**Background**

A drives brand sells positioning axes to builders of packaging machines, assembly lines and small robots. Its 220 V drive needs a matching AC servo motor with a keyed shaft and a built-in encoder, made under contract. The motor bolts to the machine by its front face and must run for years untouched.

**Goals**

- 400 W: 1.27 N m continuous at 3000 rpm and 3.82 N m in bursts.
- Incremental feedback of 5000 pulses a turn, with an index and rotor position for starting.
- 20,000 hours of bearing life at 3000 rpm, with 245 N sideways on the middle of the shaft end and 98 N along the shaft, either way.
- 20,000 motors a year, at a middle price.

**Constraints**

- Drive: three phases, 2.5 A continuous and 7.5 A peak. The encoder gets 5 V and three signal pairs, which carry rotor position just after switch-on and counts from then on. Short leads end in a four-way and a nine-way plug of 4.14 mm pitch.
- Machine face: 60 mm square, pilot 50 h7 x 3 mm, four M5 socket screws on a 70 mm circle, driven from behind past the motor.
- Shaft: 14 h6, ending 30 mm from the face, with a 5 x 5 x 20 mm key flush with the tip and an M5 end thread 10 mm deep.
- At most 150 mm behind the face, within the 60 mm square. Cable covers may rise 15 mm on one side.
- At most 2 kg.
- 40 °C air, with coolant and oil splash: IP65 for the body, not for the plugs. Insulation to class F of IEC 60034-1.
- The maker winds, machines, assembles and tests motors. It buys castings, forgings, stampings, sintered parts, extrusions, mouldings, rubber, circuit boards, magnets, bearings and cables from regular suppliers.

## Design

## What the drive and the machine ask

1.27 N m at 3000 rpm (314 rad/s) is 399 W. The drive gives 2.5 A for it, so each ampere must yield at least 0.51 N m.

The side load acts 15 mm in front of the face. With bearing middles at 9.3 and 95.5 mm behind the face, the front bearing carries 245 x 110.5 / 86.2 = 314 N and the rear one 69 N.

## The main choices

| Choice | Taken | Alternative | Why it loses |
|---|---|---|---|
| Poles | 8, with 12 wound teeth | 4 | The yoke must carry about 490 µWb, which at 1.5 T takes 6.2 mm instead of 2.9. Slot depth falls from 8.2 to 4.9 mm, and a longer stack would have to make up for it |
| Stator | One-piece ring, needle wound | Twelve separate teeth | They save the needle's 1.6 mm lane, but put twelve joints in a 2.9 mm yoke that must stay round about a 0.35 mm running gap |
| Housing | Aluminium extrusion between two end shields | The same section in steel | 70 cm³ weighs 0.55 kg instead of 0.19: the motor goes from 1.7 to 2.06 kg |
| | | Die-cast can | 1° of draft over the 67.5 mm stator bore means cutting up to 1.2 mm into porous metal, in a wall of 2.5 mm |
| Rotor's end location | Circlips at the front bearing | Spring load alone | 98 N beats a 50 N spring. A 120 N spring cuts the front bearing's life below 20,000 h |
| Encoder | Optical disc, plus a magnetic angle chip | Magnetic chip alone | 5000 pulses have 20,000 edges; a 14-bit chip resolves 16,384 steps |

## Magnet and copper inside 60 mm

The stack is 55 mm across and 54 mm long, and the rotor is 29 mm in a 30 mm bore. Glass tape over the magnets takes 0.15 of the 0.5 mm gap.

I estimate 1.55 T in the 4 mm teeth. That is 1.55 x 4 x 54 x 0.97 = 325 µWb a tooth. The yoke carries half: 162 / (2.9 x 54 x 0.97) = 1.07 T.

Four coils of 53 turns in series link 0.069 Wb a phase. Torque at 2.5 A is 1.5 x 4 pole pairs x 0.0689 x 3.54 A peak = 1.46 N m. The skew takes 3% and magnets at 65 °C about 5%, which leaves about 1.34 N m. At 100 °C they take nearly 10%, which leaves 1.28 N m. At 7.5 A the teeth saturate, and I expect 3.82 N m with magnets at 65 °C, with nothing to spare.

A phase has 212 turns of 0.133 m, so 28 m of 0.5 mm wire and 2.5 ohms. With magnets at 100 °C, rated torque takes 2.48 A, and the hot copper loses 3 x 2.5 x 1.38 x 2.48² = 64 W. Epoxy potting and a shrink fit carry this into the housing.

The rotor is two packs of 54 sheets, put back to back on one keyway. The poles lie 3.75° beside the key, so the packs stand 7.5° apart and smooth the cogging with one blank.

## Keeping the shaft still for the encoder

The front 6202 locates the rotor. A push on the tip runs through the shaft circlip, inner ring, outer ring, shim and bore circlip into the front shield. The shim is picked from 0.2 to 0.7 mm for each motor and leaves 0.05 mm of end play at most. The rear 6201 slides in its seat under a 50 N wave washer.

Life is set by a forward pull, to which the washer adds: P = 0.56 x 314 + 1.85 x 148 = 450 N, and (7650 / 450)³ = 4900 million turns, or 27,000 h.

The shaft's weakest section is its circlip groove, 14.3 mm across: 245 x 18.9 / 287 mm³ = 16 MPa. Three times that at the groove's sharp corners is 48 MPa, and the plain seat under the bearing sees 245 x 24.3 / 331 = 18 MPa; C45 bears about 250 MPa in rotating bending.

## Counting 5000 pulses

The glass disc has 625 lines, which the reader divides by eight. The hub slides 0.5 mm each way and turns freely on a round stub, to set a reading gap of 0.85 mm and the index. Bracket and board then turn 4° each way in slots for the fine setting. A magnet on the hub's end gives the angle chip the rotor position for starting. Reader and chip aren't in the model yet.

## Shell, seals and leads

Four M3 x 95 screws clamp the housing between the shields. Peak torque asks 3.82 / 0.0315 = 121 N of friction at their circle; four screws at about 2 kN give 1200 N at a friction of 0.15. Their heads lie 0.5 mm below the mounting face. The housing's corners are relieved, so that 8.5 mm M5 heads pass with 0.2 mm to spare when centred.

A double-lip seal runs on a hardened track, and O-rings on the three spigots are squeezed by a fifth. The power lead lies flat along the body, so its cover rises only 12 mm. A crimped hexagon ferrule on each lead takes pull and twist. Three phase cores go through a rubber-lined slot to a ring board that joins the coils. The earth core ends on bare metal under the cover, with spare length, so that it is strained last.

## Pieces

| Piece | Material | Process | What it asks of the shape |
|---|---|---|---|
| Front and rear shields, encoder cap | A380 | Die-cast, painted, turned, drilled | Draft; fits turned after painting |
| Housing | 6063-T6 | Extruded, sawn, bored, anodised, milled | One section; bare ends and seat for earthing |
| Shaft | C45 | Turned, milled, track hardened, ground | Steps that fall away from one collar |
| Stator and rotor sheets, 108 each | M400-50A, 0.5 mm | Progressive die | Dimples that lock the packs |
| Balance rings | Brass C260 | Stamped, reamed | Holes for putty |
| End insulators, encoder bracket | PBT-GF30 (insulators V0) | Injection moulded | Draft, no side cores |
| Cable covers | PA6-GF30 V0 | Injection moulded | Open downward |
| Power grommet | NBR | Transfer moulded | One side pin for the lead |
| Encoder hub | 6061-T6 | Turned, cross-drilled | Two chuckings |
| Coil and encoder boards | FR4 | Etched | Flat outlines |

Bearings, seals, magnets, disc, wire, film, resin, screws and plugs are bought.

## Assembly and service

1. Fit liners and insulators to the stack, wind it, shrink it into the housing and pot it. Solder on the ring board and the power lead.
2. Build, tape and balance the rotor.
3. Put bearing, shim and circlip in the front shield, then press in the rotor and fit the shaft circlip.
4. Guide the housing over the rotor. Add the rear bearing, rear shield, tie screws and shaft seal.
5. Set hub, bracket and board. Plug in the encoder lead with the cap held aside, and close the cap.

Four screws open the encoder for service. The potted stator can't be rewound.

## Check against the brief

| Target | Verdict |
|---|---|
| 1.27 N m continuous, 40 °C air | To be tested: about 1.34 N m at 2.5 A, but 1.28 with magnets at 100 °C; the cap may reach 100 °C. Drag of seal, bearings and iron comes off and must be worked out; the 60 mm stack gives 1.42 before it |
| 3.82 N m peak | Missed when hot: no margin with magnets at 65 °C, and 3.82 x 1.28 / 1.34 = 3.65 N m at 100 °C. The stack must grow from 54 to 60 mm, which should give 3.65 x 60 / 54 = 4.06 N m, to be tested, and makes the motor 6 mm longer and about 0.1 kg heavier |
| 3000 rpm on 220 V | Met: about 100 V induced between leads, and 100 x 60 / 54 = 111 V with the longer stack. Hot copper adds 1.73 x 3.45 x 2.48 = 15 V, which leaves 180 V at right angles for the inductance |
| 5000 pulses, index, rotor position | To be tested: 625 x 8 = 5000, but the reader's gap range and heat limit aren't confirmed, and the circuit that sends position, then counts, on three pairs must still be drawn |
| 20,000 h bearing life | To be tested: 27,000 h by fatigue, but hot grease may age sooner; its life must be worked out |
| Face, shaft, plugs, M5 access | Face, shaft and plugs met: pilot 49.98 x 3 mm, shaft 14 x 30 mm, M5 x 10 mm, 4 and 9 ways. Access can fail: plain M5 heads (8.5 mm) clear the body by 0.2 mm, knurled ones (8.72 mm) by 0.09 mm, but 5.5 mm holes let them stand 0.25 mm off. The corner reliefs must be 0.4 mm deeper |
| 150 mm behind the face; 15 mm rise | Met by body and covers: 134 and 12 mm, and 140 and 12 mm with the longer stack. The encoder lead rises over 25 mm, which the buyer must allow, or its cover must change |
| 2 kg | Met: 1.7 kg, and about 1.8 kg with the longer stack |
| IP65, class F | To be tested. The seal's maker must give the lip's life at 2.4 m/s, and the insulators' PBT must be proven at 155 °C or give way to PPS |
| Middle price at 20,000 a year | Not costed: quotes are needed before release |

A cap at 100 °C burns at a touch, and that I don't accept: the motor must carry a hot-surface sign, and its manual must ask for a guard that lets air through wherever a hand can reach it. The model below still has the 54 mm stack, the shallow reliefs, no pin in the stack, no reader or angle chip and no sign, and it can't be released until all five are changed and the manual says so.

Weak spots:

- **Reading gap.** I expect 0.58 to 0.99 mm against a reader range of 0.5 to 1.0, which must be confirmed with its supplier. A hammer blow on the shaft can take 0.24 mm more, so pulleys must be drawn on by the end thread, as the manual must warn.
- **Shrink fit.** The smallest fit is 0.05 mm, and at 90 K warmer the housing outgrows the stack by 55 x 90 x 0.0000115 = 0.057 mm. Only a hotter stack and the resin then help, so a pin must lock the stack in the housing; this also needs a hot torque test.
- **Winding.** The 53 turns fit only in ordered layers.
- **Encoder lead.** It leaves its cover upright and needs bending room above: over 25 mm in the model, where covers may rise 15. The buyer must allow that, or a new cover must lay the lead flat.
- **Power cover.** The mould's steep shut-off at the lead's arch may flash.

design.py (build123d, millimetres) builds the pieces and their assembly, and ends with product, the parts list, where each made piece names the folder of its shop programs. Its other words: bodies: what moves as one, the first standing still; joins: how the copies of a body hold; joints: a tree, each at 0 in the pose drawn; flexible: thin and springy; cables: drawn only; order: each copy with the way it comes from, and how far; show: about six seconds of the product at work; stands: false if it is held, hung or bolted down; mounted: what a wall, door or bench holds; in_place: wound, tied or threaded where it sits; yearly: how many are made in a year; spec: the ratings, loads, sizes and flows of such a product; drives: what moves each axis; tools: tool points with their payload; tolerances: datums, sizes and fits that matter, by piece. Part 1 of 2:

FILE: design.py
"""AC servo motor, 60 mm flange, 400 W: 1.27 N m at 3000 rpm, 12 slots, 8 poles, 5000 pulse encoder.

Round pieces have the motor's axis as z, pointing to the rear, and y up. A name that ends in _AT, except SHOE_AT, is a station:
millimetres behind the mounting face.
"""

from math import asin, copysign, cos, degrees, hypot, radians, sin, tan

from build123d import *


# Mounting face of the 60 mm servo frame: pilot 50 h7 x 3, four M5 screws on a 70 circle
FRAME, FLANGE_T, FLANGE_R = 60, 7, 5
HALF = FRAME / 2
PILOT_D, PILOT_H = 49.98, 3
MOUNT_CIRCLE, MOUNT_D = 70, 5.5
POCKETS, POCKET_R, POCKET_DEEP, POCKET_RIB, POCKET_DRAFT, POCKET_RIM_R = 6, (15, 22), 2.5, 4.5, 6, 0.3
TIE_R, TIE_ANGLE, CAP_SCREW_ANGLE = 31.5, 58, 32  # tie screws in four of the eight lobes, cap screws in the others
NOTCH_W, NOTCH_DEEP, TIE_L = 6.6, 4.5, 95
M3_CLEAR, M25_CLEAR, M2_CLEAR = 3.4, 2.9, 2.4
SPRING_WASHER, SMALL_SPRING_WASHER, SMALL_WASHER = (5.6, 3.1, 1), (5.1, 2.6, 0.6), (5, 2.7, 0.5)  # outside, bore, thickness
DRAFT, CORE_DRAFT, MOULD_DRAFT = 2, 3, 1  # outside and inside of castings; mouldings
LEAD_IN, CAST_R = 0.4, 1

# Housing: an extrusion with fine grooves along its sides
HOUSING_L = 84.5
LOBE, LOBE_R, RELIEF_R = 20.3, 2.3, 4.4  # the corner reliefs clear an M5 socket head
GROOVES, GROOVE_FROM, GROOVE_PITCH, GROOVE_W, GROOVE_DEEP = 12, 10, 0.7, 0.44, 0.2
FRONT_BORE, STATOR_BORE = 54, 55
SEAT_FROM_AT, SEAT_DEEP, SEAT_THREAD = 61, 0.3, 3.4  # flat seat under the power cover and its blind threads
WIRE_SLOT_AT, WIRE_SLOT, WIRE_BUSH_L, WIRE_BUSH_T = 85.5, (14, 6), 2.1, 0.9
EARTH_X, EARTH_AT, EARTH_TURN, TERMINAL_T = 11, WIRE_SLOT_AT, 230, 0.75
REAR_AT = FLANGE_T + HOUSING_L

# Spigots and their O-rings
SPIGOT_PLAY, SPIGOT_L, SPIGOT_WALL = 0.03, 3.3, 2.3
CORD, RING_GROOVE_W, RING_GROOVE_DEEP, RING_GROOVE_FROM = 1, 1.3, 0.8, 0.8

# Bearings (bore, outside, width, inner ring's shoulder) and what holds them
FRONT_BEARING, FRONT_BEARING_AT = (15, 35, 11, 21.4), 3.8  # 6202, locating
REAR_BEARING, REAR_BEARING_AT = (12, 32, 10, 18.4), 90.5  # 6201, floating; its hub stands 3 clear of the terminal pins
FRONT_JOURNAL_D, REAR_JOURNAL_D = FRONT_BEARING[0] + 0.005, REAR_BEARING[0] + 0.005
JOURNAL_LIMITS = [-0.004, 0.004]  # k5
FRONT_SEAT_D, REAR_SEAT_D = FRONT_BEARING[1] - 0.01, REAR_BEARING[1] + 0.02  # K6 and k5 take 0.007 of the C3 clearance of 0.011 to 0.025; G7 slides
SHAFT_CLIP_T, SHAFT_GROOVE_D, SHAFT_GROOVE_W = 1, 14.3, 1.1  # DIN 471, 15 x 1
SHAFT_CLIP_LUG, SHAFT_CLIP_B, SHAFT_CLIP_HOLE, SHAFT_CLIP_GAP = (3.4, 3.6), 2.2, 1.7, 3.3
SHAFT_CLIP_PLAY = 0.03  # the groove's loaded flank is held to the collar within this; its spare width lies under the bearing's corner
CIRCLIP_T, CIRCLIP_GROOVE_D, CIRCLIP_GROOVE_W = 1.5, 37, 1.6  # DIN 472, 35 x 1.5
CIRCLIP_LUG, CIRCLIP_B, CIRCLIP_HOLE, CIRCLIP_GAP = 5.4, 3.4, 2.5, 6.8
FRONT_SHIM = (34.6, 29, 0.3)  # takes up the outer ring's end play, so that a push on the shaft leaves the encoder its gap
WAVE_OD, WAVE_ID, WAVE_T, WAVE_H, WAVE_SQUEEZE, SHIM_T = 31.6, 26.4, 0.4, 1.6, 0.3, 0.5  # 3.0 high when free, 50 N as fitted
SEAL_OD, SEAL_W, SEAL_AT, SEAL_STOP_D = 24, 5, -2.7, 22.8
FRONT_HUB_D, FRONT_HUB_END, FRONT_WEB_AT = 40.4, 17.8, 3
BEARING_RELIEF_D, BEARING_RELIEF = 30, 0.3
COLLAR_AT = FRONT_BEARING_AT + FRONT_BEARING[2]
CIRCLIP_AT = COLLAR_AT + FRONT_SHIM[2]
CIRCLIP_GROOVE_AT = CIRCLIP_AT + CIRCLIP_T - CIRCLIP_GROOVE_W
SHAFT_GROOVE_AT = FRONT_BEARING_AT - SHAFT_CLIP_T - SHAFT_CLIP_PLAY
WAVE_AT = REAR_BEARING_AT + REAR_BEARING[2]

# Rear shield, measured from the housing's end
RIM_T, REAR_WEB = 5.5, (2, 5)
REAR_HUB_D, REAR_HUB, REAR_FLOOR_D = 37, (-1.5, 13.1), 16
REAR_SEAT = WAVE_AT + WAVE_H + SHIM_T - REAR_AT
BRACKET_PILOT_D, BRACKET_PILOT_H, BRACKET_PLAY = 24, 1.4, 0.06
POST_R, POST_ANGLES, BOSS_D, BOSS_THREAD = 21.5, (60, 180, 300), 6, 5.5
CAP_AT, BRACKET_AT = REAR_AT + RIM_T, REAR_AT + REAR_HUB[1]

# Encoder cap
CAP_L, CAP_FLANGE_T, CAP_DRAFT, CAP_EDGE_R = 37, 3.6, 1, 0.4
CAP_R, CAP_FLAT_W, CAP_SIDE_R, CAP_TOP_R = 30, 27.2, 2, 1.2
CAP_BORE, CAP_BORE_DEEP, CAP_ROOM_D, CAP_ROOM_DRAFT, CAP_END_T = 54, 3.5, 53, 1.7, 2.5
TIE_RELIEF_DEEP, CAP_THREAD = 2.2, 3
LEAD_RING, LEAD_GLAND = (5.5, 1.5), (8.4, 2.2)  # O-ring on the encoder lead, and its counterbore, which squeezes it by a fifth

# Shaft: 14 h6 x 30 with a 5 x 5 key and an M5 end thread
TIP_AT, OUTPUT_D, STEP_AT, KEY_ANGLE = -30, 14, -2.8, 135
KEY_W, KEY_L, KEYWAY_DEEP = 5, 20, 3
KEYWAY_W = KEY_W - 0.02  # P9
END_THREAD, END_THREAD_DEEP, END_DRILL_DEEP, END_SINK_D = 5, 10, 13, 6
COLLAR_D, CORE_SEAT_D, NECK_D, STUB_D, END_AT = 19, 16.02, 15.5, 7.99, 111.5
CORE_KEYWAY_W, CORE_KEYWAY_FLOOR = 2.5, 6.8  # clocks both rotor packs
SHAFT_CHAMFER = 0.5
CENTRE_D = 3

# Stator
SHEET, SHEETS, STACK_AT = 0.5, 108, 24
STACK = SHEET * SHEETS
STATOR_D, GAP_D = STATOR_BORE + 0.08, 30  # shrink fit
STATOR_D_LIMITS = [-0.02, 0.06]  # in a JS6 bore, the pack stays tight when the housing is hot
DIMPLE_D, DIMPLE_H, DIMPLE_GRIP = 1.2, 0.25, 0.02  # the die presses each sheet's dimples into the last one's, and gives finished packs
SLOTS, TOOTH_W, YOKE, MOUTH_W, SHOE_AT, SHOE_ANGLE, SLOT_R = 12, 4, 2.9, 2, 16.4, 55, 0.5
SLOT_HALF, SLOT_FLOOR_R = 180 / SLOTS, STATOR_D / 2 - YOKE
STATOR_TURN = SLOT_HALF / 2  # brings the three phase terminals under the wire slot
STATOR_DIMPLE_R = 24.2
PEG_ANGLES, PEG_R, PEG_D, PEG_L, PEG_PLAY = (60, 120, 240, 300), 26.35, 1.15, 2, 0.15  # the insulators' pegs stand in notches of the rim, behind teeth, where the flux parts
LINER_T, LINER_PLAY, LINER_LIP = 0.2, 0.02, 1.4
LINER_OVER, LINER_REBATE = 1.6, 1.7  # the liners lap the insulators, and the potting seals the lap
SADDLE_W, SADDLE_H, SADDLE_R = TOOTH_W + 2 * (LINER_T + LINER_PLAY), 2.5, 0.7
GUARD_U, GUARD_W, GUARD_H = (15, 17), 6.5, 5
WALL_R, WALL_H, WALL_NOTCH = (24.4, 26.6), 6.4, (3, 2.5)
# 53 turns lie in nested layers of 13, 12, 12, 9, 5 and 2, between the liner and the lane of the 1.3 mm winding needle
WIRE_D, ENAMEL_D, LAYER_TURNS, NEEDLE_LANE = 0.5, 0.55, 13, 1.6
COIL_U = (GUARD_U[1], GUARD_U[1] + LAYER_TURNS * ENAMEL_D)
PIN_R, PIN_D, PIN_L, PIN_DEEP, PIN_GRIP, WRAP_H = 16.15, 0.7, 6.2, 2.4, 0.005, 1  # terminal pins, two on each guard, pressed to the floors of their holes
BOARD_T, COIL_BOARD_D, PIN_HOLE, PHASE_PAD_R, PHASE_HOLE = 1.6, (29.4, 53), 1, 22.5, 1.4
PHASE_ANGLES = (60, 90, 120)
BOARD_PEG_R, BOARD_PEG_ANGLES, BOARD_PEG_D, BOARD_PEG_L, BOARD_NOTCH_W = 25.8, (0, 150, 270), 1.3, 3.2, 1.4  # unevenly spaced, so that the coil board fits one way only
RESIN_LIP, RESIN_RECESS = (14.3, 3), (21, 0.7)  # the potting's lip over the wraps on the pins, and its recess round the front hub
COIL_BOARD_AT = STACK_AT + STACK + WALL_H

# Rotor
POLES, SKEW = 8, 7.5
ROTOR_D, CORE_D, CORE_BORE, CORE_RIB = 29, 24, 16, (0.76, 0.5)
CORE_BORE_LIMITS = [-0.035, 0.018]  # on the h6 core seat, the packs are 0.02 tight in the mean
CORE_KEY_W, CORE_KEY_TIP, ROTOR_DIMPLE_R = CORE_KEYWAY_W - 0.04, 7, 10.8
MAGNET_ARC, MAGNET_EDGE, MAGNET_L, GLUE = 40.5, 1, STACK / 2, 0.02
TAPE_T = 0.15
BALANCE_D, BALANCE_T, BALANCE_HOLES, BALANCE_HOLE_D, BALANCE_CIRCLE = 28, 2, 8, 2, 22
BALANCE_BORE = CORE_SEAT_D - 0.04
COLLAR_END_AT, NECK_AT = STACK_AT - BALANCE_T, STACK_AT + STACK + BALANCE_T + 1

# Encoder
HUB_AT, HUB_D, HUB_BORE, HUB_L, HUB_VENT_D = 105.5, 14, 8, 10.5, 4
HUB_SLIDE = 0.5  # each way along the round stub, to set the disc 0.85 from the reader; the hub also turns on it to any angle
HUB_BORE_L = END_AT - HUB_AT + HUB_SLIDE
HUB_FLANGE_D, HUB_FLANGE_T, HUB_NOSE_D, HUB_CHAMFER, SET_SCREW_Z = 20, 1.2, 10, 0.3, 3
DISC_D, DISC_T, TRACK_R = 22, 1, 7.95  # 625 lines, divided by eight in the reader
DISC_BORE = HUB_NOSE_D + 0.4  # room to centre the track within 0.003 before the glue sets
SENSOR_MAGNET = (6, 2.5)
BRACKET_H, BRACKET_BASE_T, BRACKET_WALL_R, POST_D = 13.3, 1.6, (18.6, 20.4), 6
TRIM = 4  # degrees each way that bracket and board turn on their pilot, to set the index on the induced voltage
DOWEL_R, DOWEL_ANGLES, DOWEL_D, DOWEL_L, DOWEL_PLAY, DOWEL_POST_D = 20.2, (0, 215), 2, 2.4, 0.05, 3.2  # they locate the board on the bracket
ENCODER_BOARD_D, LEAD_NOTCH = 50, (12, 20.5)
SOCKET_Y, SOCKET = 14, (14.5, 4, 4.25)
ENCODER_BOARD_AT = BRACKET_AT + BRACKET_H

# Cable covers (width, length, height, upright part of the side, width of the top) and grommets
COVER_WALL, COVER_EDGE_R = 2.2, 0.5
GASKET_T, GASKET_ROOM, GASKET_PLAY, COVER_RIM = 1.5, 1.2, 0.1, 0.9  # rim and collars stop the squeeze at a fifth
POWER_COLLAR_D, LEAD_PLAY = 4.8, 0.2
POWER_COVER, POWER_COVER_AT = (36, 30, 12.3, 6.2, 30.6), 76.5
POWER_SCREWS, POWER_NOTCH_W = [(-13, -3.5), (13, -3.5)], 5.8
POWER_LEAD_D, POWER_LEAD_Z, GROMMET_GRIP = 7, 5.1, 0.3
GROMMET_W, GROMMET_L, GROMMET_RIB = 10.2, 4, 1.5
ENCODER_COVER, ENCODER_COVER_AT = (27, 21, 9.8, 5.1, 22.6), 113.5
ENCODER_SCREWS, ENCODER_LEAD_Y, ENCODER_SINK = [(-8, -6), (8, -6)], -4.5, (4.4, 2.2)
ENCODER_LEAD_D = 6
FERRULE_AF, FERRULE_L, FERRULE_GRIP, FERRULE_PLAY = 8.5, 5, 0.5, 0.1  # crimped to a hexagon, so far into the jacket
CORE_WIRE_D, SIGNAL_WIRE_D = 1.6, 0.7
JACKET_OVER = 3.2  # the power lead's jacket runs on past its ferrule, for the creepage distance from the cores
ANCHOR_L = GROMMET_L + 2 * GROMMET_RIB + FERRULE_L + 2 * FERRULE_PLAY
FERRULE_Y = COVER_WALL - POWER_COVER[1] / 2 + GROMMET_L + GROMMET_RIB + FERRULE_PLAY + FERRULE_L / 2  # its middle, under the power cover
LABEL, LABEL_AT = (36, 50, 0.1), 32.5
PLUG_PITCH, PLUG_L = 4.14, 23.7  # crimp plugs of the 4.14 mm pitch family
HOOD_W, HOOD_L, HOOD_NECK, HOOD_GRIP = 18, 13, (11, 7), 10.7
HOOD_TONGUE, HOOD_SLIT = (7, 3.3), 0.8


def polar(r, angle):
    return r * cos(radians(angle)), r * sin(radians(angle))


def slope(angle):
    return tan(radians(angle))


def quarters(r, angle):
    return [polar(r, angle + 90 * k) for k in range(4)]


def level(z):
    return Plane.XY.offset(z)


def outline(points, plane=Plane.XY):
    with BuildSketch(plane) as sketch:
        with BuildLine():
            Polyline(*points, close=True)
        make_face()
    return sketch.sketch


def half_section(points):
    """Half of a round piece, as (radius, z), for a revolve."""
    return outline(points, Plane.XZ)


def edges_at(builder, z):
    return [edge for edge in builder.edges() if all(abs((edge @ t).Z - z) < 0.001 for t in (0, 0.5))]


def ring(outer, inner, height):
    with BuildPart() as piece:
        with BuildSketch():
            Circle(outer / 2)
            Circle(inner / 2, mode=Mode.SUBTRACT)
        extrude(amount=height)
    return piece.part


def lobed():
    """The frame's square with its four corners relieved."""
    with BuildSketch() as sketch:
        Rectangle(FRAME, 2 * LOBE)
        Rectangle(2 * LOBE, FRAME)
        fillet([v for v in sketch.vertices() if abs(abs(v.X) - abs(v.Y)) < 0.01], RELIEF_R)
        fillet([v for v in sketch.vertices() if max(abs(v.X), abs(v.Y)) > HALF - 0.01], LOBE_R)
    return sketch.sketch


def drafted(sketch, height, angle):
    """The sketch raised from z = 0, its sides leaning in."""
    with BuildPart() as prism:
        extrude(sketch, amount=height)
        draft([f for f in prism.faces() if abs(f.normal_at().Z) < 0.5], Plane.XY, angle)
    return prism.part


def hexagon(across_flats, turn=0.0):
    with BuildSketch() as sketch:
        RegularPolygon(across_flats / 2, 6, major_radius=False, rotation=turn)
    return sketch.sketch


def dimpled(sheet, points):
    """A lamination with its interlocks: a peg above, a pit below."""
    with BuildPart() as lamination:
        extrude(sheet, amount=SHEET)
        with BuildSketch(level(SHEET)):
            with Locations(points):
                Circle((DIMPLE_D + DIMPLE_GRIP) / 2)
        extrude(amount=DIMPLE_H)
        with BuildSketch():
            with Locations(points):
                Circle(DIMPLE_D / 2)
        extrude(amount=DIMPLE_H, mode=Mode.SUBTRACT)
    return lamination.part


def spigot(bore, root, way):
    """A spigot's outer side from its root to its end, with O-ring groove and lead-in."""
    r, floor = (bore - SPIGOT_PLAY) / 2, bore / 2 - RING_GROOVE_DEEP
    a, b = RING_GROOVE_FROM, RING_GROOVE_FROM + RING_GROOVE_W
    return [(x, root + way * z) for x, z in [(r, 0), (r, a), (floor, a), (floor, b), (r, b), (r, SPIGOT_L - LEAD_IN), (r - LEAD_IN, SPIGOT_L)]]


# ---------------------------------------------------------------- frame

def make_front_shield():
    seat, seal, hub, inside = FRONT_SEAT_D / 2, SEAL_OD / 2, FRONT_HUB_D / 2, FRONT_BORE / 2 - SPIGOT_WALL
    spigot_end, seal_floor, relief = FLANGE_T + SPIGOT_L, SEAL_AT + SEAL_W, FRONT_BEARING_AT - BEARING_RELIEF
    lean = slope(CORE_DRAFT)
    with BuildPart() as shield:
        with BuildSketch(level(FLANGE_T)):
            RectangleRounded(FRAME, FRAME, FLANGE_R)
        extrude(amount=-FLANGE_T, taper=DRAFT)
        revolve(half_section([(0, -PILOT_H), (PILOT_D / 2 - LEAD_IN, -PILOT_H), (PILOT_D / 2, LEAD_IN - PILOT_H), (PILOT_D / 2, 0), (0, 0)]), Axis.Z)
        # spigot and bearing hub, with a cored ring between them
        revolve(half_section([(0, FLANGE_T), *spigot(FRONT_BORE, FLANGE_T, 1), (inside - 1, spigot_end), (inside - 1, FRONT_HUB_END), (0, FRONT_HUB_END)]), Axis.Z)
        revolve(half_section([(hub + (FRONT_HUB_END - FRONT_WEB_AT) * lean, FRONT_WEB_AT), (inside - (spigot_end - FRONT_WEB_AT) * lean, FRONT_WEB_AT),
                         (inside, spigot_end), (inside, FRONT_HUB_END), (hub, FRONT_HUB_END)]), Axis.Z, mode=Mode.SUBTRACT)
        fillet(edges_at(shield, FRONT_WEB_AT), CAST_R)
        # seal bore, bearing seat and circlip groove
        revolve(half_section([(0, -PILOT_H), (seal + LEAD_IN, -PILOT_H), (seal, LEAD_IN - PILOT_H), (seal, seal_floor), (SEAL_STOP_D / 2, seal_floor), (SEAL_STOP_D / 2, relief),
                         (BEARING_RELIEF_D / 2, relief), (BEARING_RELIEF_D / 2, FRONT_BEARING_AT), (seat, FRONT_BEARING_AT), (seat, CIRCLIP_GROOVE_AT),
                         (CIRCLIP_GROOVE_D / 2, CIRCLIP_GROOVE_AT), (CIRCLIP_GROOVE_D / 2, CIRCLIP_GROOVE_AT + CIRCLIP_GROOVE_W), (seat, CIRCLIP_GROOVE_AT + CIRCLIP_GROOVE_W),
                         (seat, FRONT_HUB_END - LEAD_IN), (seat + LEAD_IN, FRONT_HUB_END), (0, FRONT_HUB_END)]), Axis.Z, mode=Mode.SUBTRACT)
        # pockets between the ribs of the pilot
        with BuildSketch(level(-PILOT_H)) as pockets:
            Circle(POCKET_R[1])
            Circle(POCKET_R[0], mode=Mode.SUBTRACT)
            with PolarLocations(0, POCKETS // 2, angular_range=180):
                Rectangle(PILOT_D, POCKET_RIB, mode=Mode.SUBTRACT)
            fillet(pockets.vertices(), CAST_R)
        extrude(amount=POCKET_DEEP, taper=POCKET_DRAFT, mode=Mode.SUBTRACT)
        fillet(edges_at(shield, POCKET_DEEP - PILOT_H), CAST_R / 2)
        fillet([edge for edge in edges_at(shield, -PILOT_H) if not edge.is_closed], POCKET_RIM_R)
        # open notches for the heads of the tie screws
        with BuildSketch():
            with PolarLocations(0, 4):
                with Locations(Pos(polar(TIE_R, TIE_ANGLE)) * Pos(0, NOTCH_W / 2)):
                    SlotCenterToCenter(NOTCH_W, NOTCH_W, rotation=90)
        extrude(amount=NOTCH_DEEP, taper=CORE_DRAFT, mode=Mode.SUBTRACT)
        with Locations(quarters(TIE_R, TIE_ANGLE)):
            Hole(M3_CLEAR / 2)
        with Locations(quarters(MOUNT_CIRCLE / 2, 45)):
            Hole(MOUNT_D / 2)
    return shield.part


def housing_profile():
    """The extruded section, without its bore."""
    with BuildSketch() as profile:
        add(lobed())
        with PolarLocations(HALF, 4):
            with Locations([(0, side * (GROOVE_FROM + k * GROOVE_PITCH)) for side in (-1, 1) for k in range(GROOVES)]):
                Polygon((-GROOVE_DEEP, 0), (GROOVE_DEEP, -GROOVE_W), (GROOVE_DEEP, GROOVE_W), align=None, mode=Mode.SUBTRACT)
        with Locations(quarters(TIE_R, TIE_ANGLE)):
            Circle(M3_CLEAR / 2, mode=Mode.SUBTRACT)
    return profile.sketch


def make_housing():
    front, rear, shoulder = FRONT_BORE / 2, STATOR_BORE / 2, STACK_AT - FLANGE_T
    seat = Plane((0, HALF - SEAT_DEEP, -FLANGE_T), x_dir=(-1, 0, 0), z_dir=(0, 1, 0))  # its y is the station
    with BuildPart() as housing:
        extrude(housing_profile(), amount=HOUSING_L)
        revolve(half_section([(0, 0), (front + LEAD_IN, 0), (front, LEAD_IN), (front, shoulder), (rear, shoulder), (rear, HOUSING_L - LEAD_IN),
                         (rear + LEAD_IN, HOUSING_L), (0, HOUSING_L)]), Axis.Z, mode=Mode.SUBTRACT)
        with BuildSketch(seat):
            with Locations((0, SEAT_FROM_AT)):
                Rectangle(FRAME, HOUSING_L, align=(Align.CENTER, Align.MIN))
        extrude(amount=1, mode=Mode.SUBTRACT)
        with BuildSketch(seat):
            with Locations((0, WIRE_SLOT_AT)):
                SlotOverall(*WIRE_SLOT)
            with Locations((EARTH_X, EARTH_AT)):
                Circle(3 / 2)  # M3, earth screw
        extrude(amount=-HALF / 3, mode=Mode.SUBTRACT)
        with BuildSketch(seat):
            with Locations([(x, POWER_COVER_AT + y) for x, y in POWER_SCREWS]):
                Circle(2.5 / 2)  # M2.5, blind, so that no water follows the cover's screws
        extrude(amount=-SEAT_THREAD, mode=Mode.SUBTRACT)
    return housing.part


def make_rear_shield():
    seat, hub, (nose, face) = REAR_SEAT_D / 2, REAR_HUB_D / 2, REAR_HUB
    front, rear, lean = STATOR_BORE / 2 - SPIGOT_WALL, CAP_BORE / 2 - SPIGOT_WALL, slope(CORE_DRAFT)
    pilot, pilot_end, rear_end = BRACKET_PILOT_D / 2 - BRACKET_PLAY, face + BRACKET_PILOT_H, RIM_T + SPIGOT_L
    with BuildPart() as shield:
        add(drafted(lobed(), RIM_T, DRAFT))
        with BuildSketch():
            Circle(HALF - 3.5)
        extrude(amount=RIM_T, mode=Mode.SUBTRACT)
        # spigots, web and bearing hub
        revolve(half_section([(seat + LEAD_IN, nose), (hub, nose), (hub + (REAR_WEB[0] - nose) * lean, REAR_WEB[0]), (front - (REAR_WEB[0] + SPIGOT_L) * lean, REAR_WEB[0]), (front, -SPIGOT_L),
                         *spigot(STATOR_BORE, 0, -1)[::-1], *spigot(CAP_BORE, RIM_T, 1), (rear, rear_end), (rear - (rear_end - REAR_WEB[1]) * lean, REAR_WEB[1]),
                         (hub + (face - REAR_WEB[1]) * lean, REAR_WEB[1]), (hub, face), (pilot, face), (pilot, pilot_end - LEAD_IN), (pilot - LEAD_IN, pilot_end),
                         (REAR_FLOOR_D / 2, pilot_end), (REAR_FLOOR_D / 2, REAR_SEAT), (seat, REAR_SEAT), (seat, nose + LEAD_IN)]), Axis.Z)
        fillet(edges_at(shield, REAR_WEB[0]) + edges_at(shield, REAR_WEB[1]), CAST_R)
        # bosses for the encoder bracket, M2.5
        with BuildSketch(level(REAR_WEB[1])):
            with Locations([polar(POST_R, a) for a in POST_ANGLES]):
                Circle(BOSS_D / 2 + (face - REAR_WEB[1]) * lean + 0.3)
        extrude(amount=face - REAR_WEB[1], taper=CORE_DRAFT)
        with Locations([(*polar(POST_R, a), face) for a in POST_ANGLES]):
            Hole(2.5 / 2, BOSS_THREAD)
        with Locations(quarters(TIE_R, TIE_ANGLE) + quarters(TIE_R, CAP_SCREW_ANGLE)):
            Hole(3 / 2)  # M3
    return shield.part


def cap_seat():
    """The cap's top flat under the middle of the encoder cover, in the cap's coordinates."""
    z = ENCODER_COVER_AT - CAP_AT
    return Plane((0, HALF - z * slope(CAP_DRAFT), z), x_dir=(-1, 0, 0), z_dir=(0, 1, slope(CAP_DRAFT)))


def cap_profile():
    """Round body with four flats; eight flutes let a key reach the screws."""
    flute = 2 * polar(TIE_R, TIE_ANGLE)[0] - CAP_FLAT_W
    with BuildSketch() as profile:
        Circle(CAP_R - 0.01)
        Rectangle(FRAME, CAP_FLAT_W)
        Rectangle(CAP_FLAT_W, FRAME)
        with PolarLocations(0, 4):
            with Locations([Pos(polar(TIE_R, side * CAP_SCREW_ANGLE)) * Pos(flute / 2, 0) for side in (-1, 1)]):
                SlotCenterToCenter(flute, flute, mode=Mode.SUBTRACT)
        corners = profile.vertices()
        blends = [v for v in corners if abs(hypot(v.X, v.Y) - CAP_R) < 0.05 and min(abs(v.X), abs(v.Y)) > CAP_FLAT_W / 2 + 1]
        fillet(blends, CAP_SIDE_R)
        fillet([v for v in profile.vertices() if v.Y > HALF - 0.01], CAP_TOP_R)
        fillet([v for v in profile.vertices() if abs(v.X) > HALF - 0.01 or v.Y < 0.01 - HALF], CAP_SIDE_R)
    return profile.sketch


def cap_shell():
    """The cap without its holes."""
    bore, room, ceiling = CAP_BORE / 2, CAP_ROOM_D / 2, CAP_L - CAP_END_T
    with BuildPart() as shell:
        add(drafted(lobed(), CAP_FLANGE_T, CAP_DRAFT))
        fillet(edges_at(shell, CAP_FLANGE_T), CAP_EDGE_R)
        add(drafted(cap_profile(), CAP_L, CAP_DRAFT))
        revolve(half_section([(0, 0), (bore + LEAD_IN, 0), (bore, LEAD_IN), (bore, CAP_BORE_DEEP), (room, CAP_BORE_DEEP),
                         (room - (ceiling - CAP_BORE_DEEP) * slope(CAP_ROOM_DRAFT), ceiling), (0, ceiling)]), Axis.Z, mode=Mode.SUBTRACT)
        fillet(shell.edges().filter_by(GeomType.CIRCLE).filter_by_position(Axis.Z, ceiling - 0.01, ceiling + 0.01), 1.5)
        fillet(shell.edges().group_by(Axis.Z)[-1], CAP_EDGE_R)
    return shell.part


def make_encoder_cap():
    with BuildPart() as cap:
        add(cap_shell())
        with BuildSketch():
            with Locations(quarters(TIE_R, CAP_SCREW_ANGLE)):
                Circle(M3_CLEAR / 2)
        extrude(amount=CAP_FLANGE_T, mode=Mode.SUBTRACT)
        with BuildSketch():
            with Locations(quarters(TIE_R, TIE_ANGLE)):
                Circle(M3_CLEAR / 2)  # the tips of the tie screws stand in these and clock the cap
        extrude(amount=TIE_RELIEF_DEEP, mode=Mode.SUBTRACT)
        with Locations(cap_seat().location * Pos(0, ENCODER_LEAD_Y)):
            CounterBoreHole(ENCODER_LEAD_D / 2 + LEAD_PLAY, LEAD_GLAND[0] / 2, LEAD_GLAND[1], HALF / 5)
        with BuildSketch(cap_seat()):
            with Locations(ENCODER_SCREWS):
                Circle(2 / 2)  # M2, blind
        extrude(amount=-CAP_THREAD, mode=Mode.SUBTRACT)
    return cap.part


# ---------------------------------------------------------------- rotor

ROTOR_DIMPLES = quarters(ROTOR_DIMPLE_R, 45)


def shaft_profile():
    """(radius, station) from the tip to the end."""
    c, out, front, rear = SHAFT_CHAMFER, OUTPUT_D / 2, FRONT_JOURNAL_D / 2, REAR_JOURNAL_D / 2
    collar, core, neck, stub = COLLAR_D / 2, CORE_SEAT_D / 2, NECK_D / 2, STUB_D / 2
    return [(out - c, TIP_AT), (out, TIP_AT + c), (out, STEP_AT), (front, STEP_AT + c), (front, COLLAR_AT), (collar, COLLAR_AT), (collar, COLLAR_END_AT),
            (core, COLLAR_END_AT), (core, NECK_AT), (neck, NECK_AT + 1), (neck, REAR_BEARING_AT), (rear, REAR_BEARING_AT), (rear, WAVE_AT), (rear - c, WAVE_AT + c),
            (stub, WAVE_AT + c), (stub, END_AT - c), (stub - c, END_AT)]


def make_shaft():
    sink = (END_SINK_D - END_THREAD) / 2
    with BuildPart() as shaft:
        revolve(half_section([(0, TIP_AT), *shaft_profile(), (CENTRE_D / 2, END_AT), (0, END_AT - CENTRE_D / 2 / slope(30))]), Axis.Z)
        revolve(half_section([(0, TIP_AT), (END_SINK_D / 2, TIP_AT), (END_THREAD / 2, TIP_AT + sink), (END_THREAD / 2, TIP_AT + END_THREAD_DEEP), (0, TIP_AT + END_THREAD_DEEP)]),
                Axis.Z, mode=Mode.SUBTRACT)
        with BuildSketch(Plane.YZ.offset(OUTPUT_D / 2 - KEYWAY_DEEP)):
            with Locations((0, TIP_AT)):
                SlotOverall(2 * KEY_L, KEYWAY_W, rotation=90)  # keyway, open at the tip
        extrude(amount=KEY_W, mode=Mode.SUBTRACT)
        with BuildSketch(level(SHAFT_GROOVE_AT)):
            Circle(COLLAR_D / 2)
            Circle(SHAFT_GROOVE_D / 2, mode=Mode.SUBTRACT)  # its circlip takes a push on the shaft's tip
        extrude(amount=SHAFT_GROOVE_W, mode=Mode.SUBTRACT)
        with BuildSketch(Plane.YZ.offset(CORE_KEYWAY_FLOOR)):
            with Locations((0, (STACK_AT + WAVE_AT) / 2)):
                SlotCenterToCenter(WAVE_AT - STACK_AT, CORE_KEYWAY_W, rotation=90)  # for the rotor packs, open to the rear
        extrude(amount=KEY_W, mode=Mode.SUBTRACT)
    return shaft.part


def make_key():
    with BuildPart() as key:
        with BuildSketch(Plane.YZ):
            SlotOverall(2 * KEY_L, KEY_W, rotation=90)
            split(bisect_by=Plane.XZ, keep=Keep.BOTTOM)
        extrude(amount=KEY_W)
        chamfer(key.faces().sort_by(Axis.X)[0].edges() + key.faces().sort_by(Axis.X)[-1].edges(), 0.3)
    return key.part


def rotor_sheet():
    """The poles lie half the skew beside the key: two packs put back to back on one keyway stand the whole skew apart."""
    with BuildSketch() as sheet:
        Circle(CORE_D / 2)
        with PolarLocations(CORE_D / 2, POLES, 180 / POLES + SKEW / 2):
            RectangleRounded(2 * CORE_RIB[1], CORE_RIB[0], 0.25)  # ribs that space the magnets
        Circle(CORE_BORE / 2, mode=Mode.SUBTRACT)
        with Locations((CORE_KEY_TIP, 0)):
            RectangleRounded(CORE_KEY_W, CORE_KEY_W, 0.25, align=(Align.MIN, Align.CENTER))
    return sheet.sketch


def make_rotor_lamination():
    return dimpled(rotor_sheet(), ROTOR_DIMPLES)


def make_magnet():
    back, edge, half = CORE_D / 2 + GLUE, CORE_D / 2 + MAGNET_EDGE, MAGNET_ARC / 2
    with BuildPart() as magnet:
        with BuildSketch():
            with BuildLine():
                ThreePointArc(polar(back, -half), (back, 0), polar(back, half))
                Line(polar(back, half), polar(edge, half))
                ThreePointArc(polar(edge, half), (ROTOR_D / 2, 0), polar(edge, -half))
                Line(polar(edge, -half), polar(back, -half))
            make_face()
        extrude(amount=MAGNET_L)
    return magnet.part


def make_balance_ring():
    with BuildPart() as balance:
        with BuildSketch():
            Circle(BALANCE_D / 2)
            Circle(BALANCE_BORE / 2, mode=Mode.SUBTRACT)
            with PolarLocations(BALANCE_CIRCLE / 2, BALANCE_HOLES):
                Circle(BALANCE_HOLE_D / 2, mode=Mode.SUBTRACT)  # for balancing putty; the last sheet's dimples stand in four
        extrude(amount=BALANCE_T)
    return balance.part


# ---------------------------------------------------------------- stator

STATOR_DIMPLES = quarters(STATOR_DIMPLE_R, 0)  # in teeth that have no notch behind them
TOOTH_PINS = [polar(PIN_R, side * SLOT_HALF / 2) for side in (-1, 1)]


def slot_side(inset=0.0):
    """One side of a slot that lies along x, moved inward by inset: its corners at the shoe and at the tooth's root."""
    c, s = polar(1, SLOT_HALF)
    shoe, flank, floor = SHOE_AT + inset, TOOTH_W / 2 + inset, SLOT_FLOOR_R - inset
    return (shoe, (shoe * s - flank) / c), polar(floor, SLOT_HALF - degrees(asin(flank / floor)))


def slot_wall(side):
    """Both sides of a slot and its floor, which is an arc about the axis, so that the yoke has one depth all round."""
    other = [(u, -w) for u, w in side[::-1]]
    with BuildLine() as wall:
        Polyline(*side)
        ThreePointArc(side[-1], (hypot(*side[-1]), 0), other[0])
        Polyline(*other)
        fillet([v for v in wall.vertices() if v.X > SHOE_AT - 0.01], SLOT_R)
    return wall.line


def slot_shape():
    shoe, root = slot_side()
    mouth = (GAP_D / 2 - 1, MOUTH_W / 2)
    with BuildSketch() as slot:
        with BuildLine():
            add(slot_wall([mouth, (shoe[0] - (shoe[1] - MOUTH_W / 2) / slope(SHOE_ANGLE), MOUTH_W / 2), shoe, root]))
            Line(mouth, (mouth[0], -mouth[1]))
        make_face()
    return slot.sketch


def slot_pattern():
    with BuildSketch() as slots:
        with PolarLocations(0, SLOTS, SLOT_HALF):
            add(slot_shape())
    return slots.sketch


def make_stator_lamination():
    with BuildSketch() as sheet:
        Circle(STATOR_D / 2)
        Circle(GAP_D / 2, mode=Mode.SUBTRACT)
        add(slot_pattern(), mode=Mode.SUBTRACT)
        with Locations([Rot(0, 0, a) * Pos(STATOR_D / 2, 0) for a in PEG_ANGLES]):
            SlotCenterToCenter(STATOR_D - 2 * PEG_R, PEG_D, mode=Mode.SUBTRACT)
    return dimpled(sheet.sketch, STATOR_DIMPLES)


def liner_path():
    """The liner's outer face, from lip to lip."""
    shoe, root = slot_side(LINER_PLAY)
    lip = polar(LINER_LIP, SHOE_ANGLE)
    return slot_wall([(shoe[0] - lip[0], shoe[1] - lip[1]), shoe, root])


def make_slot_liner():
    with BuildPart() as liner:
        with BuildSketch():
            with BuildLine():
                add(liner_path())
                offset(amount=LINER_T, side=Side.RIGHT, kind=Kind.INTERSECTION)
            make_face()
        extrude(amount=STACK + 2 * LINER_OVER)
    return liner.part


def make_end_insulator():
    inner, outer = WALL_R
    lean = WALL_H * slope(MOULD_DRAFT)
    with BuildPart() as tooth:
        with BuildSketch(Plane.YZ.offset(GUARD_U[0] + 0.5)) as saddle:
            Rectangle(SADDLE_W, SADDLE_H, align=(Align.CENTER, Align.MIN))
            fillet(saddle.vertices().group_by(Axis.Y)[-1], SADDLE_R)
        extrude(amount=inner - GUARD_U[0])
        with BuildSketch():
            with Locations((sum(GUARD_U) / 2, 0)):
                RectangleRounded(GUARD_U[1] - GUARD_U[0], GUARD_W, 0.4)  # keeps the turns out of the bore
        extrude(amount=GUARD_H, taper=MOULD_DRAFT / 2)
        with Locations([(*p, GUARD_H) for p in TOOTH_PINS]):
            Hole((PIN_D - PIN_GRIP) / 2, PIN_DEEP)
    with BuildPart() as insulator:
        revolve(half_section([(inner, 0), (outer, 0), (outer - lean, WALL_H), (inner + lean, WALL_H)]), Axis.Z)
        with PolarLocations(0, SLOTS):
            add(tooth.part)
        with BuildSketch(level(WALL_H)):
            with PolarLocations(inner, SLOTS, SLOT_HALF):
                Rectangle(8, WALL_NOTCH[0])  # the needle parks the wire in these
        extrude(amount=-WALL_NOTCH[1], taper=CORE_DRAFT, mode=Mode.SUBTRACT)
        extrude(slot_pattern(), amount=LINER_REBATE, mode=Mode.SUBTRACT)
        with BuildSketch():
            with PolarLocations(STATOR_DIMPLE_R, SLOTS):
                Circle(DIMPLE_D / 2 + PEG_PLAY)  # room for the last sheet's dimples
        extrude(amount=2 * DIMPLE_H, mode=Mode.SUBTRACT)
        with BuildSketch():
            with Locations([Rot(0, 0, a) * Pos(PEG_R, 0) for a in PEG_ANGLES]):
                Circle((PEG_D - PEG_PLAY) / 2)
        extrude(amount=-PEG_L)
        with BuildSketch(level(WALL_H)):
            with Locations([polar(BOARD_PEG_R, a) for a in BOARD_PEG_ANGLES]):
                Circle(BOARD_PEG_D / 2)  # they enter the coil board before the pins do
        extrude(amount=BOARD_PEG_L)
        chamfer(edges_at(insulator, -PEG_L) + edges_at(insulator, WALL_H + BOARD_PEG_L), LEAD_IN / 2)
    return insulator.part


def coil_build(u):
    """How thick the turns lie on the tooth at u, between its liner and the needle's lane."""
    return u * slope(SLOT_HALF) - NEEDLE_LANE / 2 / cos(radians(SLOT_HALF)) - SADDLE_W / 2


def wound_tooth():
    """The outside of a coil, with its two ends wrapped round their pins."""
    wrap = STACK + GUARD_H
    with BuildPart() as wound:
        for u in COIL_U:
            with BuildSketch(Plane.YZ.offset(u)):
                with Locations((0, STACK / 2)):
                    RectangleRounded(SADDLE_W + 2 * coil_build(u), STACK + 2 * (SADDLE_H + coil_build(u)), SADDLE_R + coil_build(u))
        loft()
        for u, y in TOOTH_PINS:
            start = (u + 3, y, STACK + SADDLE_H + WIRE_D)
            with BuildLine() as wire:
                FilletPolyline(start, (u + 3, y, wrap + WRAP_H / 2), (u + PIN_D / 2, y, wrap + WRAP_H / 2), radius=2 * WIRE_D)
            with BuildSketch(Plane(start)):
                Circle(WIRE_D / 2)
            sweep(path=wire.line)
        with BuildSketch(level(wrap)):
            with Locations(TOOTH_PINS):
                Circle(PIN_D / 2 + WIRE_D)
        extrude(amount=WRAP_H)
    return wound.part


def lined_tooth():
    """The section that the wire is wound on: a tooth with its liners and saddles."""
    with BuildSketch(Plane.YZ.offset(GUARD_U[0] + 1)) as section:
        with Locations((0, STACK / 2)):
            RectangleRounded(SADDLE_W, STACK + 2 * SADDLE_H, SADDLE_R)
    return section.sketch


def make_coil():
    """Its 53 turns as one body"""
    with BuildPart() as coil:
        add(wound_tooth())
        Cylinder(WALL_R[0], 4 * STACK, mode=Mode.INTERSECT)  # the outer layers follow the slot's floor
        extrude(lined_tooth(), amount=HALF, mode=Mode.SUBTRACT)
        fillet(coil.faces().filter_by(Axis.X).sort_by(Axis.X)[-1].inner_wires().edges(), ENAMEL_D / 2)  # the last turn on the tooth
        with Locations(TOOTH_PINS):
            Hole(PIN_D / 2)
    return coil.part


def make_terminal_pin():
    """The star knurl that bites into the hole isn't drawn"""
    with BuildPart() as pin:
        Cylinder(PIN_D / 2, PIN_L, align=(Align.CENTER, Align.CENTER, Align.MIN))
        chamfer(pin.edges().filter_by(GeomType.CIRCLE), PIN_D / 4)
    return pin.part


def make_potting():
    """Cast under vacuum in the housing, round a mandrel. It closes the slots, parts the phases and covers the end turns and the liners' laps.
    The resin between the wires and in the crevices isn't drawn"""
    bore, (lip, lip_from), (recess_r, recess) = GAP_D / 2, RESIN_LIP, RESIN_RECESS
    rear, lane = STACK + WALL_H, NEEDLE_LANE / 2 - LINER_PLAY
    with BuildPart() as tooth:
        add(wound_tooth())
        extrude(lined_tooth(), amount=HALF)
        with BuildSketch(level(-GUARD_H)):
            with Locations((GUARD_U[1] + LINER_PLAY, 0)):
                Rectangle(GUARD_H, GUARD_W, align=(Align.MAX, Align.CENTER))
        extrude(amount=STACK + 2 * GUARD_H)
        with BuildSketch(level(STACK)):
            with Locations(TOOTH_PINS):
                Circle(PIN_D / 2)
        extrude(amount=2 * WALL_H)
    with BuildPart() as potting:
        revolve(half_section([(bore, -LINER_REBATE), (WALL_R[0], -LINER_REBATE), (WALL_R[0], -WALL_H), (recess_r + recess, -WALL_H), (recess_r, recess - WALL_H), (bore, recess - WALL_H)]), Axis.Z)
        revolve(half_section([(bore, STACK + LINER_REBATE), (WALL_R[0], STACK + LINER_REBATE), (WALL_R[0], rear), (lip, rear), (lip, STACK + lip_from), (bore, STACK + lip_from)]), Axis.Z)
        with PolarLocations(0, SLOTS):
            add(tooth.part, mode=Mode.SUBTRACT)
        # lanes and mouths of the slots
        with BuildSketch(level(-SADDLE_H)):
            with PolarLocations(bore, SLOTS, SLOT_HALF):
                Rectangle(WALL_R[0] - bore - LINER_T, 2 * lane, align=(Align.MIN, Align.CENTER))
        extrude(amount=STACK + 2 * SADDLE_H)
    return potting.part


def coil_board_shape():
    with BuildSketch() as shape:
        Circle(COIL_BOARD_D[1] / 2)
        Circle(COIL_BOARD_D[0] / 2, mode=Mode.SUBTRACT)
        with Locations([Rot(0, 0, STATOR_TURN + a) * Pos(BOARD_PEG_R + 1, 0) for a in BOARD_PEG_ANGLES]):
            SlotCenterToCenter(2.4, BOARD_NOTCH_W, mode=Mode.SUBTRACT)
    return shape.sketch


def make_coil_board():
    with BuildPart() as board:
        with BuildSketch():
            add(coil_board_shape())
            with PolarLocations(PIN_R, 2 * SLOTS):
                Circle(PIN_HOLE / 2, mode=Mode.SUBTRACT)
            with Locations([polar(PHASE_PAD_R, a) for a in PHASE_ANGLES]):
                Circle(PHASE_HOLE / 2, mode=Mode.SUBTRACT)
        extrude(amount=BOARD_T)
    return board.part


# ---------------------------------------------------------------- encoder

def make_encoder_hub():
    c, disc, floor = HUB_CHAMFER, HUB_L - DISC_T, HUB_BORE_L
    pocket, flange = SENSOR_MAGNET[0] / 2 + GLUE, disc - HUB_FLANGE_T
    with BuildPart() as hub:
        revolve(half_section([(HUB_BORE / 2 + c, 0), (HUB_D / 2 - c, 0), (HUB_D / 2, c), (HUB_D / 2, flange), (HUB_FLANGE_D / 2, flange), (HUB_FLANGE_D / 2, disc),
                         (HUB_NOSE_D / 2, disc), (HUB_NOSE_D / 2, HUB_L - c), (HUB_NOSE_D / 2 - c, HUB_L), (pocket + c, HUB_L), (pocket, HUB_L - c), (pocket, HUB_L - SENSOR_MAGNET[1]),
                         (HUB_VENT_D / 2, HUB_L - SENSOR_MAGNET[1]), (HUB_VENT_D / 2, floor), (HUB_BORE / 2, floor), (HUB_BORE / 2, c)]), Axis.Z)
        with BuildSketch(Plane.YZ):
            with Locations((0, SET_SCREW_Z)):
                Circle(3 / 2)  # M3
        extrude(amount=HUB_D, mode=Mode.SUBTRACT)
    return hub.part


def trim_slots(width):
    """A slot round each screw of the encoder, long enough for the trim."""
    with BuildSketch() as slots:
        with Locations([Rot(0, 0, a) * Pos(POST_R, 0) for a in POST_ANGLES]):
            SlotCenterToCenter(2 * POST_R * slope(TRIM), width, rotation=90)
    return slots.sketch

def make_encoder_bracket():
    inner, outer = BRACKET_WALL_R
    lean, dowels = BRACKET_H * slope(MOULD_DRAFT), [polar(DOWEL_R, a) for a in DOWEL_ANGLES]
    with BuildPart() as bracket:
        revolve(half_section([(BRACKET_PILOT_D / 2, 0), (outer, 0), (outer - lean, BRACKET_H), (inner + lean, BRACKET_H), (inner, BRACKET_BASE_T), (BRACKET_PILOT_D / 2, BRACKET_BASE_T)]), Axis.Z)
        fillet(edges_at(bracket, BRACKET_BASE_T), BRACKET_BASE_T / 4)
        extrude(trim_slots(POST_D + 2 * lean), amount=BRACKET_H, taper=MOULD_DRAFT)
        with BuildSketch():
            with Locations(dowels):
                Circle(DOWEL_POST_D / 2 + lean + 0.2)
        extrude(amount=BRACKET_H, taper=MOULD_DRAFT)
        extrude(trim_slots(M25_CLEAR), amount=BRACKET_H, taper=-MOULD_DRAFT / 2, mode=Mode.SUBTRACT)
        with BuildSketch(level(BRACKET_H)):
            with Locations(dowels):
                Circle(DOWEL_D / 2)
        extrude(amount=DOWEL_L)
        chamfer(edges_at(bracket, BRACKET_H + DOWEL_L), LEAD_IN)
    return bracket.part


def encoder_board_shape():
    with BuildSketch() as shape:
        Circle(ENCODER_BOARD_D / 2)
        with Locations((0, LEAD_NOTCH[1])):
            RectangleRounded(LEAD_NOTCH[0], 10, 1.5, align=(Align.CENTER, Align.MIN), mode=Mode.SUBTRACT)
        add(trim_slots(M25_CLEAR), mode=Mode.SUBTRACT)
    return shape.sketch


def make_encoder_board():
    with BuildPart() as board:
        extrude(encoder_board_shape(), amount=BOARD_T)
        with Locations([polar(DOWEL_R, a) for a in DOWEL_ANGLES]):
            Hole((DOWEL_D + DOWEL_PLAY) / 2)
    return board.part


def make_board_socket():
    w, deep, h = SOCKET
    with BuildPart() as socket:
        Box(w, deep, h, align=(Align.CENTER, Align.CENTER, Align.MIN))
        with Locations((0, 0.8, h / 2)):
            Box(w - 2, deep, h - 1.4, mode=Mode.SUBTRACT)
        with Locations((0, 0.8, h)):
            Box(4, deep, 2, mode=Mode.SUBTRACT)  # keyway
    return socket.part


def make_board_plug():
    w, deep, h = SOCKET
    with BuildPart() as plug:
        with Locations((0, 0.8 - deep / 2, h / 2)):
            Box(w - 2, deep + 1, h - 1.4, align=(Align.CENTER, Align.MIN, Align.CENTER))
        with Locations((0, 1.3, h - 0.5)):
            Box(3.8, deep - 1, 1)  # key and latch
    return plug.part


# ---------------------------------------------------------------- cable covers: z up, y to the rear

def cover_body(size, wall=0.0):
    """A cover's outside; with a wall, the room in it."""
    w, length, h, upright, top = size
    lean = slope(MOULD_DRAFT)
    side = [(w / 2 - wall, 0), (w / 2 - wall - upright * lean, upright - wall / 4), (top / 2 - wall * 0.7, h - wall)]
    with BuildPart() as body:
        extrude(outline(side + [(-x, z) for x, z in side[::-1]], Plane.XZ), amount=length, both=True)
        with BuildSketch():
            Rectangle(2 * w, length - 2 * wall)
        extrude(amount=h, taper=MOULD_DRAFT, mode=Mode.INTERSECT)
        fillet([e for e in body.edges() if e.center().Z > 0.01], COVER_EDGE_R)
    return body.part


def gasket_shape(size, screws, collar, play=0.0):
    """The room between a cover's rim and the collars round its screws."""
    with BuildSketch() as shape:
        RectangleRounded(size[0] - 2 * (COVER_RIM + play), size[1] - 2 * (COVER_RIM + play), COVER_EDGE_R)
        with Locations(screws):
            Circle(collar / 2 + play, mode=Mode.SUBTRACT)
    return shape.sketch


def arch(width, y, bottom=0.0):
    """An arch round the power lead, open downward, on a plane across the lead."""
    spread = (POWER_LEAD_Z - bottom) * slope(DRAFT)
    with BuildSketch(Plane.XZ.offset(-y)) as shape:
        with BuildLine():
            ThreePointArc((-width / 2, POWER_LEAD_Z), (0, POWER_LEAD_Z + width / 2), (width / 2, POWER_LEAD_Z))
            Polyline((width / 2, POWER_LEAD_Z), (width / 2 + spread, bottom), (-width / 2 - spread, bottom), (-width / 2, POWER_LEAD_Z))
        make_face()
    return shape.sketch


def power_notches():
    """The middles of the slots that open the screws' seats to the sides."""
    return [(x + copysign(POWER_NOTCH_W / 2, x), y) for x, y in POWER_SCREWS]


def make_power_cover():
    w, length, h, upright, _ = POWER_COVER
    front = COVER_WALL - length / 2
    with BuildPart() as room:
        add(cover_body(POWER_COVER, COVER_WALL))
        # screw bosses, and the saddle for grommet and ferrule
        with BuildSketch():
            with Locations(power_notches()):
                SlotCenterToCenter(POWER_NOTCH_W, POWER_NOTCH_W + 2.4)
            with Locations((0, front)):
                RectangleRounded(GROMMET_W + 2 * GROMMET_RIB + 0.4, 2 * ANCHOR_L, 1)
        extrude(amount=h, taper=-MOULD_DRAFT, mode=Mode.SUBTRACT)
    with BuildPart() as pocket:
        extrude(arch(GROMMET_W - GROMMET_GRIP, front), amount=-GROMMET_L)
        with BuildSketch():
            with Locations((0, front + GROMMET_L / 2)):
                Rectangle(w, GROMMET_L)
        extrude(amount=h, taper=MOULD_DRAFT, mode=Mode.INTERSECT)
    with BuildPart() as cover:
        add(cover_body(POWER_COVER))
        add([room.part, pocket.part], mode=Mode.SUBTRACT)
        extrude(gasket_shape(POWER_COVER, POWER_SCREWS, POWER_COLLAR_D), amount=GASKET_ROOM, mode=Mode.SUBTRACT)
        extrude(arch(POWER_LEAD_D + LEAD_PLAY, -length / 2), amount=-2 * length / 3, mode=Mode.SUBTRACT)
        # the ferrule's pocket: its two ribs take a pull and a push on the lead, its sides hold the flats against a twist
        with BuildSketch(level(POWER_LEAD_Z + FERRULE_AF / 2 / cos(radians(30)) + FERRULE_PLAY)):
            with Locations((0, FERRULE_Y)):
                Rectangle(FERRULE_AF + FERRULE_PLAY, FERRULE_L + FERRULE_PLAY)
        extrude(amount=-h, taper=-MOULD_DRAFT / 2, mode=Mode.SUBTRACT)
        with BuildSketch(level(upright)):
            with Locations(power_notches()):
                SlotCenterToCenter(POWER_NOTCH_W, POWER_NOTCH_W)
        extrude(amount=h, taper=-MOULD_DRAFT, mode=Mode.SUBTRACT)
        with BuildSketch():
            with Locations(POWER_SCREWS):
                Circle(M25_CLEAR / 2 + 0.1)
        extrude(amount=upright, taper=MOULD_DRAFT, mode=Mode.SUBTRACT)
    return cover.part


def make_power_grommet():
    """Lies under the cover"""
    front = COVER_WALL - POWER_COVER[1] / 2
    with BuildPart() as grommet:
        with BuildSketch():
            add(gasket_shape(POWER_COVER, POWER_SCREWS, POWER_COLLAR_D, GASKET_PLAY))
            with Locations(Pos(EARTH_X, EARTH_AT - POWER_COVER_AT) * Rot(0, 0, EARTH_TURN)):
                Circle(3.2, mode=Mode.SUBTRACT)  # window for the earth terminal
                RectangleRounded(11, 3.8, 1, align=(Align.MIN, Align.CENTER), mode=Mode.SUBTRACT)
            with Locations((0, FERRULE_Y)):
                RectangleRounded(5.5, FERRULE_L + 1, 0.5, mode=Mode.SUBTRACT)  # window for the ferrule
        extrude(amount=GASKET_T)
        # bush that lines the housing's wire slot
        with BuildSketch():
            with Locations((0, WIRE_SLOT_AT - POWER_COVER_AT)):
                SlotOverall(*WIRE_SLOT)
        extrude(amount=-WIRE_BUSH_L)
        with BuildSketch():
            with Locations((0, WIRE_SLOT_AT - POWER_COVER_AT)):
                SlotOverall(*(size - 2 * WIRE_BUSH_T for size in WIRE_SLOT))
        extrude(amount=2 * WIRE_BUSH_L, both=True, mode=Mode.SUBTRACT)
        extrude(arch(GROMMET_W, front), amount=-GROMMET_L)
        with BuildSketch(Plane.XZ.offset(-front)):
            with Locations((0, POWER_LEAD_Z)):
                Circle((POWER_LEAD_D - GROMMET_GRIP) / 2)
        extrude(amount=-GROMMET_L, mode=Mode.SUBTRACT)
    return grommet.part


def make_encoder_cover():
    """Holds the lead's ferrule down on the cap, between its two screws. The seal lies in the cap, and needs no force from the cover."""
    h, (sink_d, sink) = ENCODER_COVER[2], ENCODER_SINK
    with BuildPart() as room:
        add(cover_body(ENCODER_COVER, COVER_WALL))
        # bridge for the screws and boss for the ferrule
        with BuildSketch():
            with Locations((0, ENCODER_SCREWS[0][1] + M2_CLEAR / 2 + GROMMET_RIB)):
                Rectangle(FRAME, HALF, align=(Align.CENTER, Align.MAX))
            with Locations((0, ENCODER_LEAD_Y)):
                Circle(FERRULE_AF / 2 + COVER_WALL)
        extrude(amount=h, taper=-MOULD_DRAFT, mode=Mode.SUBTRACT)
    with BuildPart() as cover:
        add(cover_body(ENCODER_COVER))
        add(room.part, mode=Mode.SUBTRACT)
        with BuildSketch(level(FERRULE_L + FERRULE_PLAY)):
            with Locations((0, ENCODER_LEAD_Y)):
                add(hexagon(FERRULE_AF + FERRULE_PLAY))  # takes a pull and a twist on the lead; the cap takes a push
        extrude(amount=-h, taper=-MOULD_DRAFT, mode=Mode.SUBTRACT)
        with BuildSketch():
            with Locations(ENCODER_SCREWS):
                Circle(M2_CLEAR / 2 + 0.1)
        extrude(amount=h - sink, taper=MOULD_DRAFT, mode=Mode.SUBTRACT)
        with Locations((0, ENCODER_LEAD_Y)):
            Hole(ENCODER_LEAD_D / 2 + LEAD_PLAY)
        with Locations([(x, y, h) for x, y in ENCODER_SCREWS]):
            Hole(sink_d / 2, sink)
    return cover.part


# ---------------------------------------------------------------- bought parts

def race(bearing):
    """Radius of the ball track, and of a ball."""
    bore, outside = bearing[:2]
    return (bore + outside) / 4, 0.15 * (outside - bore)


def make_inner_ring(bearing):
    bore, _, width, shoulder = bearing
    track, ball = race(bearing)
    with BuildPart() as inner:
        add(ring(shoulder, bore, width))
        with Locations((0, 0, width / 2)):
            Torus(track, ball + 0.02, mode=Mode.SUBTRACT)
    return inner.part


def make_outer_ring(bearing):
    """With its two seals; the row of balls is one ring"""
    _, outside, width, shoulder = bearing
    (track, ball), r, lip, c, seal = race(bearing), outside / 2, shoulder / 2 + 0.04, 0.3, 1.2
    land = track + 0.6 * ball
    with BuildPart() as outer:
        revolve(half_section([(lip, c), (r - 2.2, c), (r - 2.2, 0), (r - c, 0), (r, c), (r, width - c), (r - c, width), (r - 2.2, width), (r - 2.2, width - c), (lip, width - c),
                         (lip, width - seal), (land, width - seal), (land, seal), (lip, seal)]), Axis.Z)
        with Locations((0, 0, width / 2)):
            Torus(track, ball)
    return outer.part


def make_circlip():
    outer = CIRCLIP_GROOVE_D / 2
    reach, across = outer - CIRCLIP_LUG + CIRCLIP_HOLE, CIRCLIP_GAP / 2 + CIRCLIP_HOLE
    turn = asin(across / reach)
    with BuildPart() as circlip:
        with BuildSketch() as flat:
            Circle(outer + CIRCLIP_B)
            with Locations((0, -0.2 * CIRCLIP_B)):
                Circle(outer - 0.8 * CIRCLIP_B, mode=Mode.SUBTRACT)
            with Locations(Rot(0, 0, degrees(turn)) * Pos(-CIRCLIP_GAP / 4, -outer)):
                Rectangle(2 * CIRCLIP_HOLE + CIRCLIP_GAP / 2, 2 * CIRCLIP_LUG)
            mirror(about=Plane.YZ)
            Circle(outer, mode=Mode.INTERSECT)
            Rectangle(CIRCLIP_GAP, 2 * outer, align=(Align.CENTER, Align.MAX), mode=Mode.SUBTRACT)
            fillet(flat.vertices(), 0.2 * CIRCLIP_B)
            with Locations([(side * across, -reach * cos(turn)) for side in (-1, 1)]):
                Circle(CIRCLIP_HOLE / 2, mode=Mode.SUBTRACT)
        extrude(amount=CIRCLIP_T)
    return circlip.part


def make_shaft_circlip():
    inner, (wide, high) = SHAFT_GROOVE_D / 2, SHAFT_CLIP_LUG
    across, reach = (SHAFT_CLIP_GAP + wide) / 2, inner + high - SHAFT_CLIP_HOLE
    with BuildPart() as circlip:
        with BuildSketch() as flat:
            with Locations((0, 0.2 * SHAFT_CLIP_B)):
                Circle(inner + 0.8 * SHAFT_CLIP_B)
            with Locations([(side * across, -0.6 * inner) for side in (-1, 1)]):
                Rectangle(wide, inner + high, align=(Align.CENTER, Align.MAX))
            Circle(inner + high, mode=Mode.INTERSECT)
            Circle(inner, mode=Mode.SUBTRACT)
            Rectangle(SHAFT_CLIP_GAP, inner + 2 * high, align=(Align.CENTER, Align.MAX), mode=Mode.SUBTRACT)
            fillet(flat.vertices(), 0.15 * SHAFT_CLIP_B)
            with Locations([(side * across, -reach * cos(asin(across / reach))) for side in (-1, 1)]):
                Circle(SHAFT_CLIP_HOLE / 2, mode=Mode.SUBTRACT)
        extrude(amount=SHAFT_CLIP_T)
    return circlip.part


def make_wave_washer():
    wave = (WAVE_H + WAVE_SQUEEZE - WAVE_T) / 2
    rims = [Edge.make_spline([(*polar(d / 2, a), wave + wave * cos(radians(3 * a))) for a in range(0, 360, 10)], periodic=True) for d in (WAVE_ID, WAVE_OD)]
    with BuildPart() as washer:
        extrude(Face.make_surface_from_curves(*rims), amount=WAVE_T, dir=(0, 0, 1))
    return washer.part
